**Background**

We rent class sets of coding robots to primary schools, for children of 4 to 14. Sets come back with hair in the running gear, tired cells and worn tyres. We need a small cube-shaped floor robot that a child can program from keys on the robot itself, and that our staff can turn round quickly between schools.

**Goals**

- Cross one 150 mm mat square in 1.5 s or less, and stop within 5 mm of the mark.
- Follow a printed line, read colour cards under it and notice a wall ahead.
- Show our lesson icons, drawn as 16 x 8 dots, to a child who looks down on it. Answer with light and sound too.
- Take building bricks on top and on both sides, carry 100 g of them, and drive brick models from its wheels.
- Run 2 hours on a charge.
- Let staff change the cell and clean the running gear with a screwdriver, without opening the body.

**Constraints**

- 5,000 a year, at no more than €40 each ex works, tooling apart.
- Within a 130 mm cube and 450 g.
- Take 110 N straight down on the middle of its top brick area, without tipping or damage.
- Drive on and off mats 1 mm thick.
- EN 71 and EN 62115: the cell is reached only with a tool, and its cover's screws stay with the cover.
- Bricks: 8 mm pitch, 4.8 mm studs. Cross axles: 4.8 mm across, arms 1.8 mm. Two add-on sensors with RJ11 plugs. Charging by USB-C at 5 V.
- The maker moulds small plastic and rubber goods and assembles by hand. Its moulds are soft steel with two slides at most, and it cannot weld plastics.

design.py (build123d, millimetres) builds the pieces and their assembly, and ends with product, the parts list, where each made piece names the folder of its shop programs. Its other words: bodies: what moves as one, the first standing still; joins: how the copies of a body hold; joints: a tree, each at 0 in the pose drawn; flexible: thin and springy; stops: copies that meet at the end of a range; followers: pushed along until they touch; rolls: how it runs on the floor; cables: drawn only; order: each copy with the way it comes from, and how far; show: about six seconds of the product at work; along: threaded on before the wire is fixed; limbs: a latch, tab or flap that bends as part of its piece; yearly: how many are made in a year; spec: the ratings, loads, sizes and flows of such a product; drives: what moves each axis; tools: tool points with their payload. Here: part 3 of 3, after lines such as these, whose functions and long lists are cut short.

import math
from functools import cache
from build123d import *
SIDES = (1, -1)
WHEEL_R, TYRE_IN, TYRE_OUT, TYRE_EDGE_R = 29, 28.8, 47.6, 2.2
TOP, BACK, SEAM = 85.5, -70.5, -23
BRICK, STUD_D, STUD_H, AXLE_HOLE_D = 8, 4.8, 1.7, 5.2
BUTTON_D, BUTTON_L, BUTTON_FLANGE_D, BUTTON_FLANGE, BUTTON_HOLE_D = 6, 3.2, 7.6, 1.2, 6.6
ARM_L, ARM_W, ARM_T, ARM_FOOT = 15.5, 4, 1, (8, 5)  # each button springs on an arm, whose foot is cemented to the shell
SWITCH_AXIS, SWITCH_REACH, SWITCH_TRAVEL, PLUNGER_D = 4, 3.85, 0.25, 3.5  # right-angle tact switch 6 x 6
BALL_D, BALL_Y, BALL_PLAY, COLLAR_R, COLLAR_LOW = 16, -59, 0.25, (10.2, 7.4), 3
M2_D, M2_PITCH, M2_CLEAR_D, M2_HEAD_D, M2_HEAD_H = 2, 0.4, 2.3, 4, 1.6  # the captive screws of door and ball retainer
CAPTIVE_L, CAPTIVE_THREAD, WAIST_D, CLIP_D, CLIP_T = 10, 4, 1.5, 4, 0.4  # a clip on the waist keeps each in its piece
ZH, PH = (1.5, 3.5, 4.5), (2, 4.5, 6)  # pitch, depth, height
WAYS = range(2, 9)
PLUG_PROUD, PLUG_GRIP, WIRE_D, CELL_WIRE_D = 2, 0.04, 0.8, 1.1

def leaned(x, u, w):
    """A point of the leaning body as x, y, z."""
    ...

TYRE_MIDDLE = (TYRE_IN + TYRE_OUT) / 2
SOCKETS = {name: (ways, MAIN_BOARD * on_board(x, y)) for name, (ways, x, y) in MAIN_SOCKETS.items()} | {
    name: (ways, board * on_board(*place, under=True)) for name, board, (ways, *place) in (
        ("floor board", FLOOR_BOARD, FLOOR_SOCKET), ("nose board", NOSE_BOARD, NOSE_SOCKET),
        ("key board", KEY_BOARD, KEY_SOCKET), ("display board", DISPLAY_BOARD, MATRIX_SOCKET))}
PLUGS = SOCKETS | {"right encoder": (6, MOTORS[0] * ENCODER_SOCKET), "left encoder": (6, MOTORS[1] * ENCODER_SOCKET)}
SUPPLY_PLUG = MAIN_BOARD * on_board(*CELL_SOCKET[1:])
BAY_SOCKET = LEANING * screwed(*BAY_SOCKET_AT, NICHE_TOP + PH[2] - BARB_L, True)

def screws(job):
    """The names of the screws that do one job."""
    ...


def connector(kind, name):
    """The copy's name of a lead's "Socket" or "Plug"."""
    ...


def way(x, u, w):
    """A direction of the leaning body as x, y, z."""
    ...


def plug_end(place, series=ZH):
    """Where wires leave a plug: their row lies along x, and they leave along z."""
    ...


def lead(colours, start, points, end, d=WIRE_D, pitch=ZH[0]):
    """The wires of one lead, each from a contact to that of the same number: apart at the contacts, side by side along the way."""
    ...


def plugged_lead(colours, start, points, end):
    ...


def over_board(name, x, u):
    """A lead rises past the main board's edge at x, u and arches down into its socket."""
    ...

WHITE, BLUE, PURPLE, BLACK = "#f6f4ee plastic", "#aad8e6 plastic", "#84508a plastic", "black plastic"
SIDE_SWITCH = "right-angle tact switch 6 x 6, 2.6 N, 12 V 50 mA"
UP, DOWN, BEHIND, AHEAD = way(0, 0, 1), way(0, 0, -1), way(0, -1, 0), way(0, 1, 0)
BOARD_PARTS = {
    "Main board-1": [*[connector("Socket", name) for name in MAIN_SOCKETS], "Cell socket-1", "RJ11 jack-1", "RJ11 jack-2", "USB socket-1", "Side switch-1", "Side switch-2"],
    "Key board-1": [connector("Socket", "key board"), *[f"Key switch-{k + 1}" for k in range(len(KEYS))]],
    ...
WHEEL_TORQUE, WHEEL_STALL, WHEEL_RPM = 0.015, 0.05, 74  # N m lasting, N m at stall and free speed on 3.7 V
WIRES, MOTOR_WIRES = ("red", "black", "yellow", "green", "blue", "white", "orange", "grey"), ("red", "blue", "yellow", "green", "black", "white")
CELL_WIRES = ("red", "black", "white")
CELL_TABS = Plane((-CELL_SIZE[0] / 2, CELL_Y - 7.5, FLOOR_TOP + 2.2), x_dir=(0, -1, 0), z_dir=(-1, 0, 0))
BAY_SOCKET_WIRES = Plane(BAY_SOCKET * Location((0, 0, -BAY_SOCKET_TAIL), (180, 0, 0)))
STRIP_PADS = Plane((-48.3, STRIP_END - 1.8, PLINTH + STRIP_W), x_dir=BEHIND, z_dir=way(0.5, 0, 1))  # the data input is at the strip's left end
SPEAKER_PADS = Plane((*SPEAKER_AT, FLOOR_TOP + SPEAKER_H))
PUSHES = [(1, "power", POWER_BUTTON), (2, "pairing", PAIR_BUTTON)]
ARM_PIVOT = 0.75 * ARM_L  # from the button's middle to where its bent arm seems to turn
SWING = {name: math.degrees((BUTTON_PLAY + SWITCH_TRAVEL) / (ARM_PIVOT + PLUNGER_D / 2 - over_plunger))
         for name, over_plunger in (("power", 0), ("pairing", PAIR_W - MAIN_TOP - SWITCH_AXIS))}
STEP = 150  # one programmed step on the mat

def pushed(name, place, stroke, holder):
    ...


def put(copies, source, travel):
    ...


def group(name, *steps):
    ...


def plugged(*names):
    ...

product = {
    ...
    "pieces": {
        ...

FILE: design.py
        "USB socket": {"bought": "USB-C receptacle, 16 pins, 5 V 3 A", "finish": "dark grey steel", "grams": 0.9},
        "Side switch": {"bought": SIDE_SWITCH, "finish": "zinc steel", "grams": 0.4},
        "Switch plunger": {"bought": SIDE_SWITCH, "finish": BLACK, "grams": 0.03},
        "Key switch": {"bought": "tact switch 5 x 5 x 1.5, 1.6 N, 12 V 50 mA", "finish": "zinc steel", "grams": 0.1},
        **{f"Socket {ways} way": {"bought": f"JST ZH header, {ways} pins, 1 A", "finish": "#efe8d4 plastic", "grams": 0.04 * ways} for ways in WAYS},
        **{f"Plug {ways} way": {"bought": f"JST ZH plug, {ways} contacts, 1 A", "finish": "white plastic", "grams": 0.04 * ways} for ways in WAYS},
        "Cell socket": {"bought": "JST PH header, 3 pins, 2 A", "finish": "#efe8d4 plastic", "grams": 0.2},
        "Bay socket": {"bought": "snap-in panel socket for a JST PH plug, 3 crimped pins, 2 A", "material": "PA6", "finish": "#efe8d4 plastic", "grams": 0.5},
        "Cell plug": {"bought": "JST PH plug, 3 contacts, 2 A", "finish": "white plastic", "grams": 0.2},
        "Screw": {"bought": "TAPPING 2.2x6.5"},
        "Captive screw": {"bought": "captive pan head screw M2 x 10, waisted, cross recess", "material": "steel", "finish": "zinc steel", "grams": 0.25,
                          "threads": [{"male": True, "d": M2_D, "pitch": M2_PITCH, "from": [0, 0, CAPTIVE_THREAD - CAPTIVE_L], "to": [0, 0, -CAPTIVE_L]}]},
        "Retaining clip": {"bought": "DIN6799 1.5"},
        "Insert": {"bought": "INSERT M2x4"},
    },
    "bodies": {
        "body": ["Base-1"],
        "right wheel": ["Gearmotor shaft-1", "Wheel hub-1", "Tyre-1"],
        "left wheel": ["Gearmotor shaft-2", "Wheel hub-2", "Tyre-2"],
        "ball": ["Ball-1"],
        "power switch": ["Switch plunger-1"],
        "pairing switch": ["Switch plunger-2"],
    },
    "joins": [
        *[[f"Wheel hub-{k}", f"Gearmotor shaft-{k}", "press"] for k in (1, 2)],
        *[[f"Tyre-{k}", f"Wheel hub-{k}", "press"] for k in (1, 2)],
        *[[f"Gearmotor-{k}", f"Motor clamp-{k}", "press"] for k in (1, 2)],
        *[[f"Insert-{k}", "Base-1", "press"] for k in (1, 2, 3, 4)],
        *[[part, "Rear shell-1", "glue"] for part in ("Button-1", "Button-2", "Light band-1")],
        ["Light strip-1", "Base-1", "glue"], ["Speaker-1", "Base-1", "glue"], ["Foam pad-1", "Cell-1", "glue"],
        ["Display window-1", "Bezel-1", "glue"], ["Diffuser-1", "Light grid-1", "glue"], ["Lamp lens-1", "Nose-1", "glue"],
        *[[part, board, "solder"] for board, parts in BOARD_PARTS.items() for part in parts],
        *[[connector("Plug", name), connector("Socket", name), "press"] for name in SOCKETS],
        [connector("Plug", "right encoder"), "Gearmotor-1", "press"], [connector("Plug", "left encoder"), "Gearmotor-2", "press"],
        ["Bay socket-1", "Base-1", "snap"], ["Cell plug-1", "Bay socket-1", "press"], ["Cell plug-2", "Cell socket-1", "press"],
    ],
    "joints": [
        *[{"name": f"{name} wheel", "type": "hinge", "on": "body", "moves": f"{name} wheel", "at": [side * TYRE_MIDDLE, 0, WHEEL_R], "axis": [-1, 0, 0]}
          for name, side in zip(("right", "left"), SIDES)],
        {"name": "ball", "type": "ball", "on": "body", "moves": "ball", "at": [0, BALL_Y, BALL_D / 2], "axis": [-1, 0, 0]},
        *[pushed(f"{name} switch", place, SWITCH_TRAVEL, [f"Switch plunger-{k}", f"Side switch-{k}"]) for k, name, place in PUSHES],
    ],
    "limbs": [{"name": f"{name} button", "of": f"Button-{k}", "box": [[-BUTTON_D, -ARM_PIVOT, -BUTTON_L], [BUTTON_D, BUTTON_D, BUTTON_D]],
               "at": leaned(*place.from_local_coords((0, -ARM_PIVOT, ARM_T / 2 - BUTTON_FLANGE))), "axis": way(*-place.x_dir), "range": [0, SWING[name]]}
              for k, name, place in PUSHES],
    "followers": [{"joint": f"{name} switch", "between": [f"Switch plunger-{k}", f"{name} button"], "toward": -1} for k, name, _ in PUSHES],
    "stops": [{"joint": f"{name} switch", "at": SWITCH_TRAVEL, "between": [f"Switch plunger-{k}", f"Side switch-{k}"]} for k, name, _ in PUSHES],
    "drives": [{"joint": f"{name} wheel", "by": [f"Gearmotor-{k}", f"Gearmotor shaft-{k}"], "rated": WHEEL_TORQUE, "peak": WHEEL_STALL, "speed": 6 * WHEEL_RPM, "brake": False}
               for k, name in ((1, "right"), (2, "left"))],
    "rolls": {"along": [0, 1, 0], "wheels": [["right wheel", "Tyre-1"], ["left wheel", "Tyre-2"], ["ball.turn", "Ball-1"]]},
    "tools": [{"on": "Hood-1", "at": leaned(0, BRICK, TOP), "payload_kg": 0.1}],
    # Rails: VBUS, 5 V 1 A from the USB-C socket, feeds the charger (0.5 A) and the two charge lamps and, through a diode, VSYS.
    #   VBAT, 3.7 V from the cell behind a 2 A fuse, feeds VSYS only while no cable is in, so the charge ends whatever the robot does.
    #   VSW, 0.38 A in use and 2 A at peak, lies behind the power switch, a MOSFET. Each press of the rear button flips a latch that
    #   works it, so the button cuts the drives without the controller, and a reset leaves the robot on.
    #   VSW feeds the motor bridge (2 x 0.22 A at stall), the amplifier and a step-up converter: 5 V 1 A for display, strip and nose.
    #   From that a step-down converter makes 3.3 V 1 A for controller, encoders, sensors and the two RJ11 ports.
    # Motors and encoders: DRV8833 and four inputs, six wires each. Floor board: seven wires. Nose board: five. Key board: eight, two of them for the charge lamps.
    # Display: four wires (supply, data, clock). Light strip: three wires. Speaker: two wires from the amplifier.
    # Cell: plus, minus and thermistor, to the socket beside it and on to the main board. No lead crosses a joint.
    # The leads of display and keys lie in loops: they are plugged while the hood is lifted off.
    "cables": [
        *[wire for name, side in zip(("right", "left"), SIDES) for wire in plugged_lead(
            MOTOR_WIRES, f"{name} encoder", [((side * 12.5, -2.8, 22), (side * 0.3, -0.3, 1)), *over_board(f"{name} motor", side * 14, -3.6)], f"{name} motor")],
        *plugged_lead(WIRES[:7], "floor board", [((0, -7, 0), (0, 0, 1)), ((0, -7, 9), (0, 0, 1)), *over_board("floor", -5, -4)], "floor"),
        *plugged_lead(WIRES[:5], "nose board", [((2, -3.5, 18), (0.2, -0.1, 1)), *over_board("nose", 4, -4)], "nose"),
        *plugged_lead(WIRES[:4], "display board", [((-41, -1, 58), (0.5, -1, 0.7)), ((-29, -6, 68), (1, 0, 0.2)), ((6, -6, 69), (1, 0, 0)), ((12, -12, 69), (0, -1, 0)),
                                                  ((6, -18, 69), (-1, 0, 0)), ((-24, -18, 68), (-1, 0, -0.2))], "display"),
        *plugged_lead(WIRES, "key board", [((0, -39.3, 62), (-1, 0, 0)), ((-24, -39.3, 62), (-1, 0, 0)), ((-29.5, -33.8, 62), (0, 1, 0)), ((-24, -28.3, 62), (1, 0, 0)),
                                           ((12, -28.3, 64), (1, 0, 0.1)), ((29, -22, 63), (1, 0.5, -0.8))], "keys"),
        *lead(CELL_WIRES, CELL_TABS, [((-30, -48.6, -8.7), (0, -1, 0.08))], plug_end(BAY_SOCKET, PH), CELL_WIRE_D, PH[0]),
        *lead(CELL_WIRES, BAY_SOCKET_WIRES, [((-34, -58.5, 18), (-0.6, -0.3, 1)), *over_board("cell", -40, -58)], plug_end(SUPPLY_PLUG, PH), CELL_WIRE_D, PH[0]),
        *lead(("red", "green", "black"), STRIP_PADS, [((-46, -35.5, 8), (0.2, -0.2, 1)), ((-39, -47, 19), (0.7, -1, 0.7)), *over_board("strip", -34.5, -55.5)],
              plug_end(PLUGS["strip"][1])),
        *lead(("red", "black"), SPEAKER_PADS, [((20, -60, 16), (-1, 0, 0.4)), ((-20, -59, 20), (-1, 0, 0.1)), *over_board("speaker", -31, -58)], plug_end(PLUGS["speaker"][1])),
    ],
    "order": [
        {"put": ["Base-1"]},
        put(["Insert-1", "Insert-2", "Insert-3", "Insert-4", "Bay socket-1"], UP, 20),
        put(["Ball cup-1"], DOWN, 25), put(["Ball-1"], DOWN, 25),
        group("retainer", {"put": ["Ball retainer-1"]}, put(["Captive screw-3", "Captive screw-4"], DOWN, 15), put(["Retaining clip-3", "Retaining clip-4"], [-1, 0, 0], 8)),
        put(["@retainer"], DOWN, 20),
        put(["Floor shroud-1"], UP, 40),
        group("floor sensors", {"put": ["Floor board-1"]}, put(BOARD_PARTS["Floor board-1"], UP, 10), put(plugged("floor board"), UP, 10)),
        put(["@floor sensors"], UP, 40), put(screws("floor board"), UP, 40),
        put(["Speaker-1"], UP, 30), put(["Light strip-1"], [0, -1, 0], 60),
        *[put([f"Gearmotor-{k}", f"Gearmotor shaft-{k}"], UP, 20) for k in (1, 2)],
        put(["Motor clamp-1", "Motor clamp-2"], UP, 20), put(screws("clamps"), UP, 20), put(plugged("right encoder", "left encoder"), UP, 10),
        group("nose sensors", {"put": ["Nose board-1"]}, put(BOARD_PARTS["Nose board-1"], BEHIND, 10), put(plugged("nose board"), BEHIND, 10)),
        group("nose", {"put": ["Nose-1"]}, put(["Lamp lens-1", "Sensor surround-1"], BEHIND, 20), put(["@nose sensors"], BEHIND, 20), put(screws("nose board"), BEHIND, 20)),
        group("frame", {"put": ["Inner frame-1"]}, put(["@nose"], AHEAD, 30), put(screws("nose"), BEHIND, 70)),
        put(["@frame"], UP, 70), put(screws("frame"), UP, 70),
        group("main board", {"put": ["Main board-1"]}, put(BOARD_PARTS["Main board-1"][:-5], UP, 10), put(BOARD_PARTS["Main board-1"][-5:-2], DOWN, 10),
              put(["Side switch-1", "Switch plunger-1"], DOWN, 10), put(["Side switch-2", "Switch plunger-2"], UP, 10)),
        put(["@main board"], UP, 30), put(screws("main board"), UP, 20),
        put(plugged("left motor", "right motor", "floor", "nose", "strip", "speaker") + ["Cell plug-2"], UP, 10),
        *[step for k, side in zip((1, 2), SIDES) for step in (
            group(f"wheel {k}", {"put": [f"Wheel hub-{k}"]}, put([f"Tyre-{k}"], [side, 0, 0], 25)), put([f"@wheel {k}"], [side, 0, 0], 30))],
        group("matrix", {"put": ["Display board-1"]}, put(BOARD_PARTS["Display board-1"], BEHIND, 10), put(plugged("display board"), BEHIND, 10)),
        group("dots", {"put": ["Light grid-1"]}, put(["Diffuser-1"], AHEAD, 10)),
        group("display", {"put": ["Bezel-1"]}, put(["Display window-1"], AHEAD, 10), put(["@dots"], BEHIND, 30), put(["@matrix"], BEHIND, 30),
              put(screws("display board"), BEHIND, 30)),
        group("switches", {"put": ["Key board-1"]}, put(BOARD_PARTS["Key board-1"][1:], UP, 10), put(BOARD_PARTS["Key board-1"][:1], DOWN, 10), put(plugged("key board"), DOWN, 10)),
        group("keys", {"put": ["Key panel-1"]}, put(["Key mat-1"], DOWN, 20), put(["@switches"], DOWN, 20), put(screws("key board"), DOWN, 20)),
        group("hood", {"put": ["Hood-1"]}, put(["@display"], DOWN, 110), put(screws("bezel"), DOWN, 110), put(["@keys"], DOWN, 115), put(screws("key panel"), DOWN, 110)),
        put(plugged("display", "keys"), UP, 10), put(["@hood"], UP, 90), put(screws("hood"), UP, 50),
        group("shell", {"put": ["Rear shell-1"]}, put(["Button-1"], AHEAD, 60), {"put": ["Button-2"], "path": [[10, 0, 0], [0, 40, 0]]},
              put(["Light band-1"], [0, 0, -1], 15)),
        put(["@shell"], [0, -1, 0], 70), put(screws("shell"), [0, 0, -1], 20),
        group("cell", {"put": ["Cell-1"]}, put(["Foam pad-1"], [0, 0, 1], 10)),
        put(["@cell"], DOWN, 30), put(["Cell plug-1"], DOWN, 12),
        group("door", {"put": ["Cell door-1"]}, put(["Captive screw-1", "Captive screw-2"], DOWN, 15), put(["Retaining clip-1", "Retaining clip-2"], [-1, 0, 0], 8)),
        put(["@door"], DOWN, 20),
    ],
    "show": [
        {"move": {"power button": SWING["power"]}, "seconds": 0.3},
        {"move": {"power button": 0}, "light": True, "seconds": 0.3},
        {"move": {"pairing button": SWING["pairing"]}, "seconds": 0.2},
        {"move": {"pairing button": 0}, "seconds": 0.2},
        {"move": {"roll": STEP}, "seconds": 1.3},
        {"move": {"roll": -STEP}, "seconds": 2.4},
        {"move": {"roll": 0}, "seconds": 1.3},
    ],
    "spec": {"grams": 350, "volts": 3.7, "watts": 1.4, "run_hours": 2, "use": "toy, indoor",
             "loads": [{"on": "Hood-1", "newtons": 110, "way": [0, 0, -1], "at": leaned(0, BRICK, TOP)}]},  # a child leans on it (EN 71-1, compression)
}
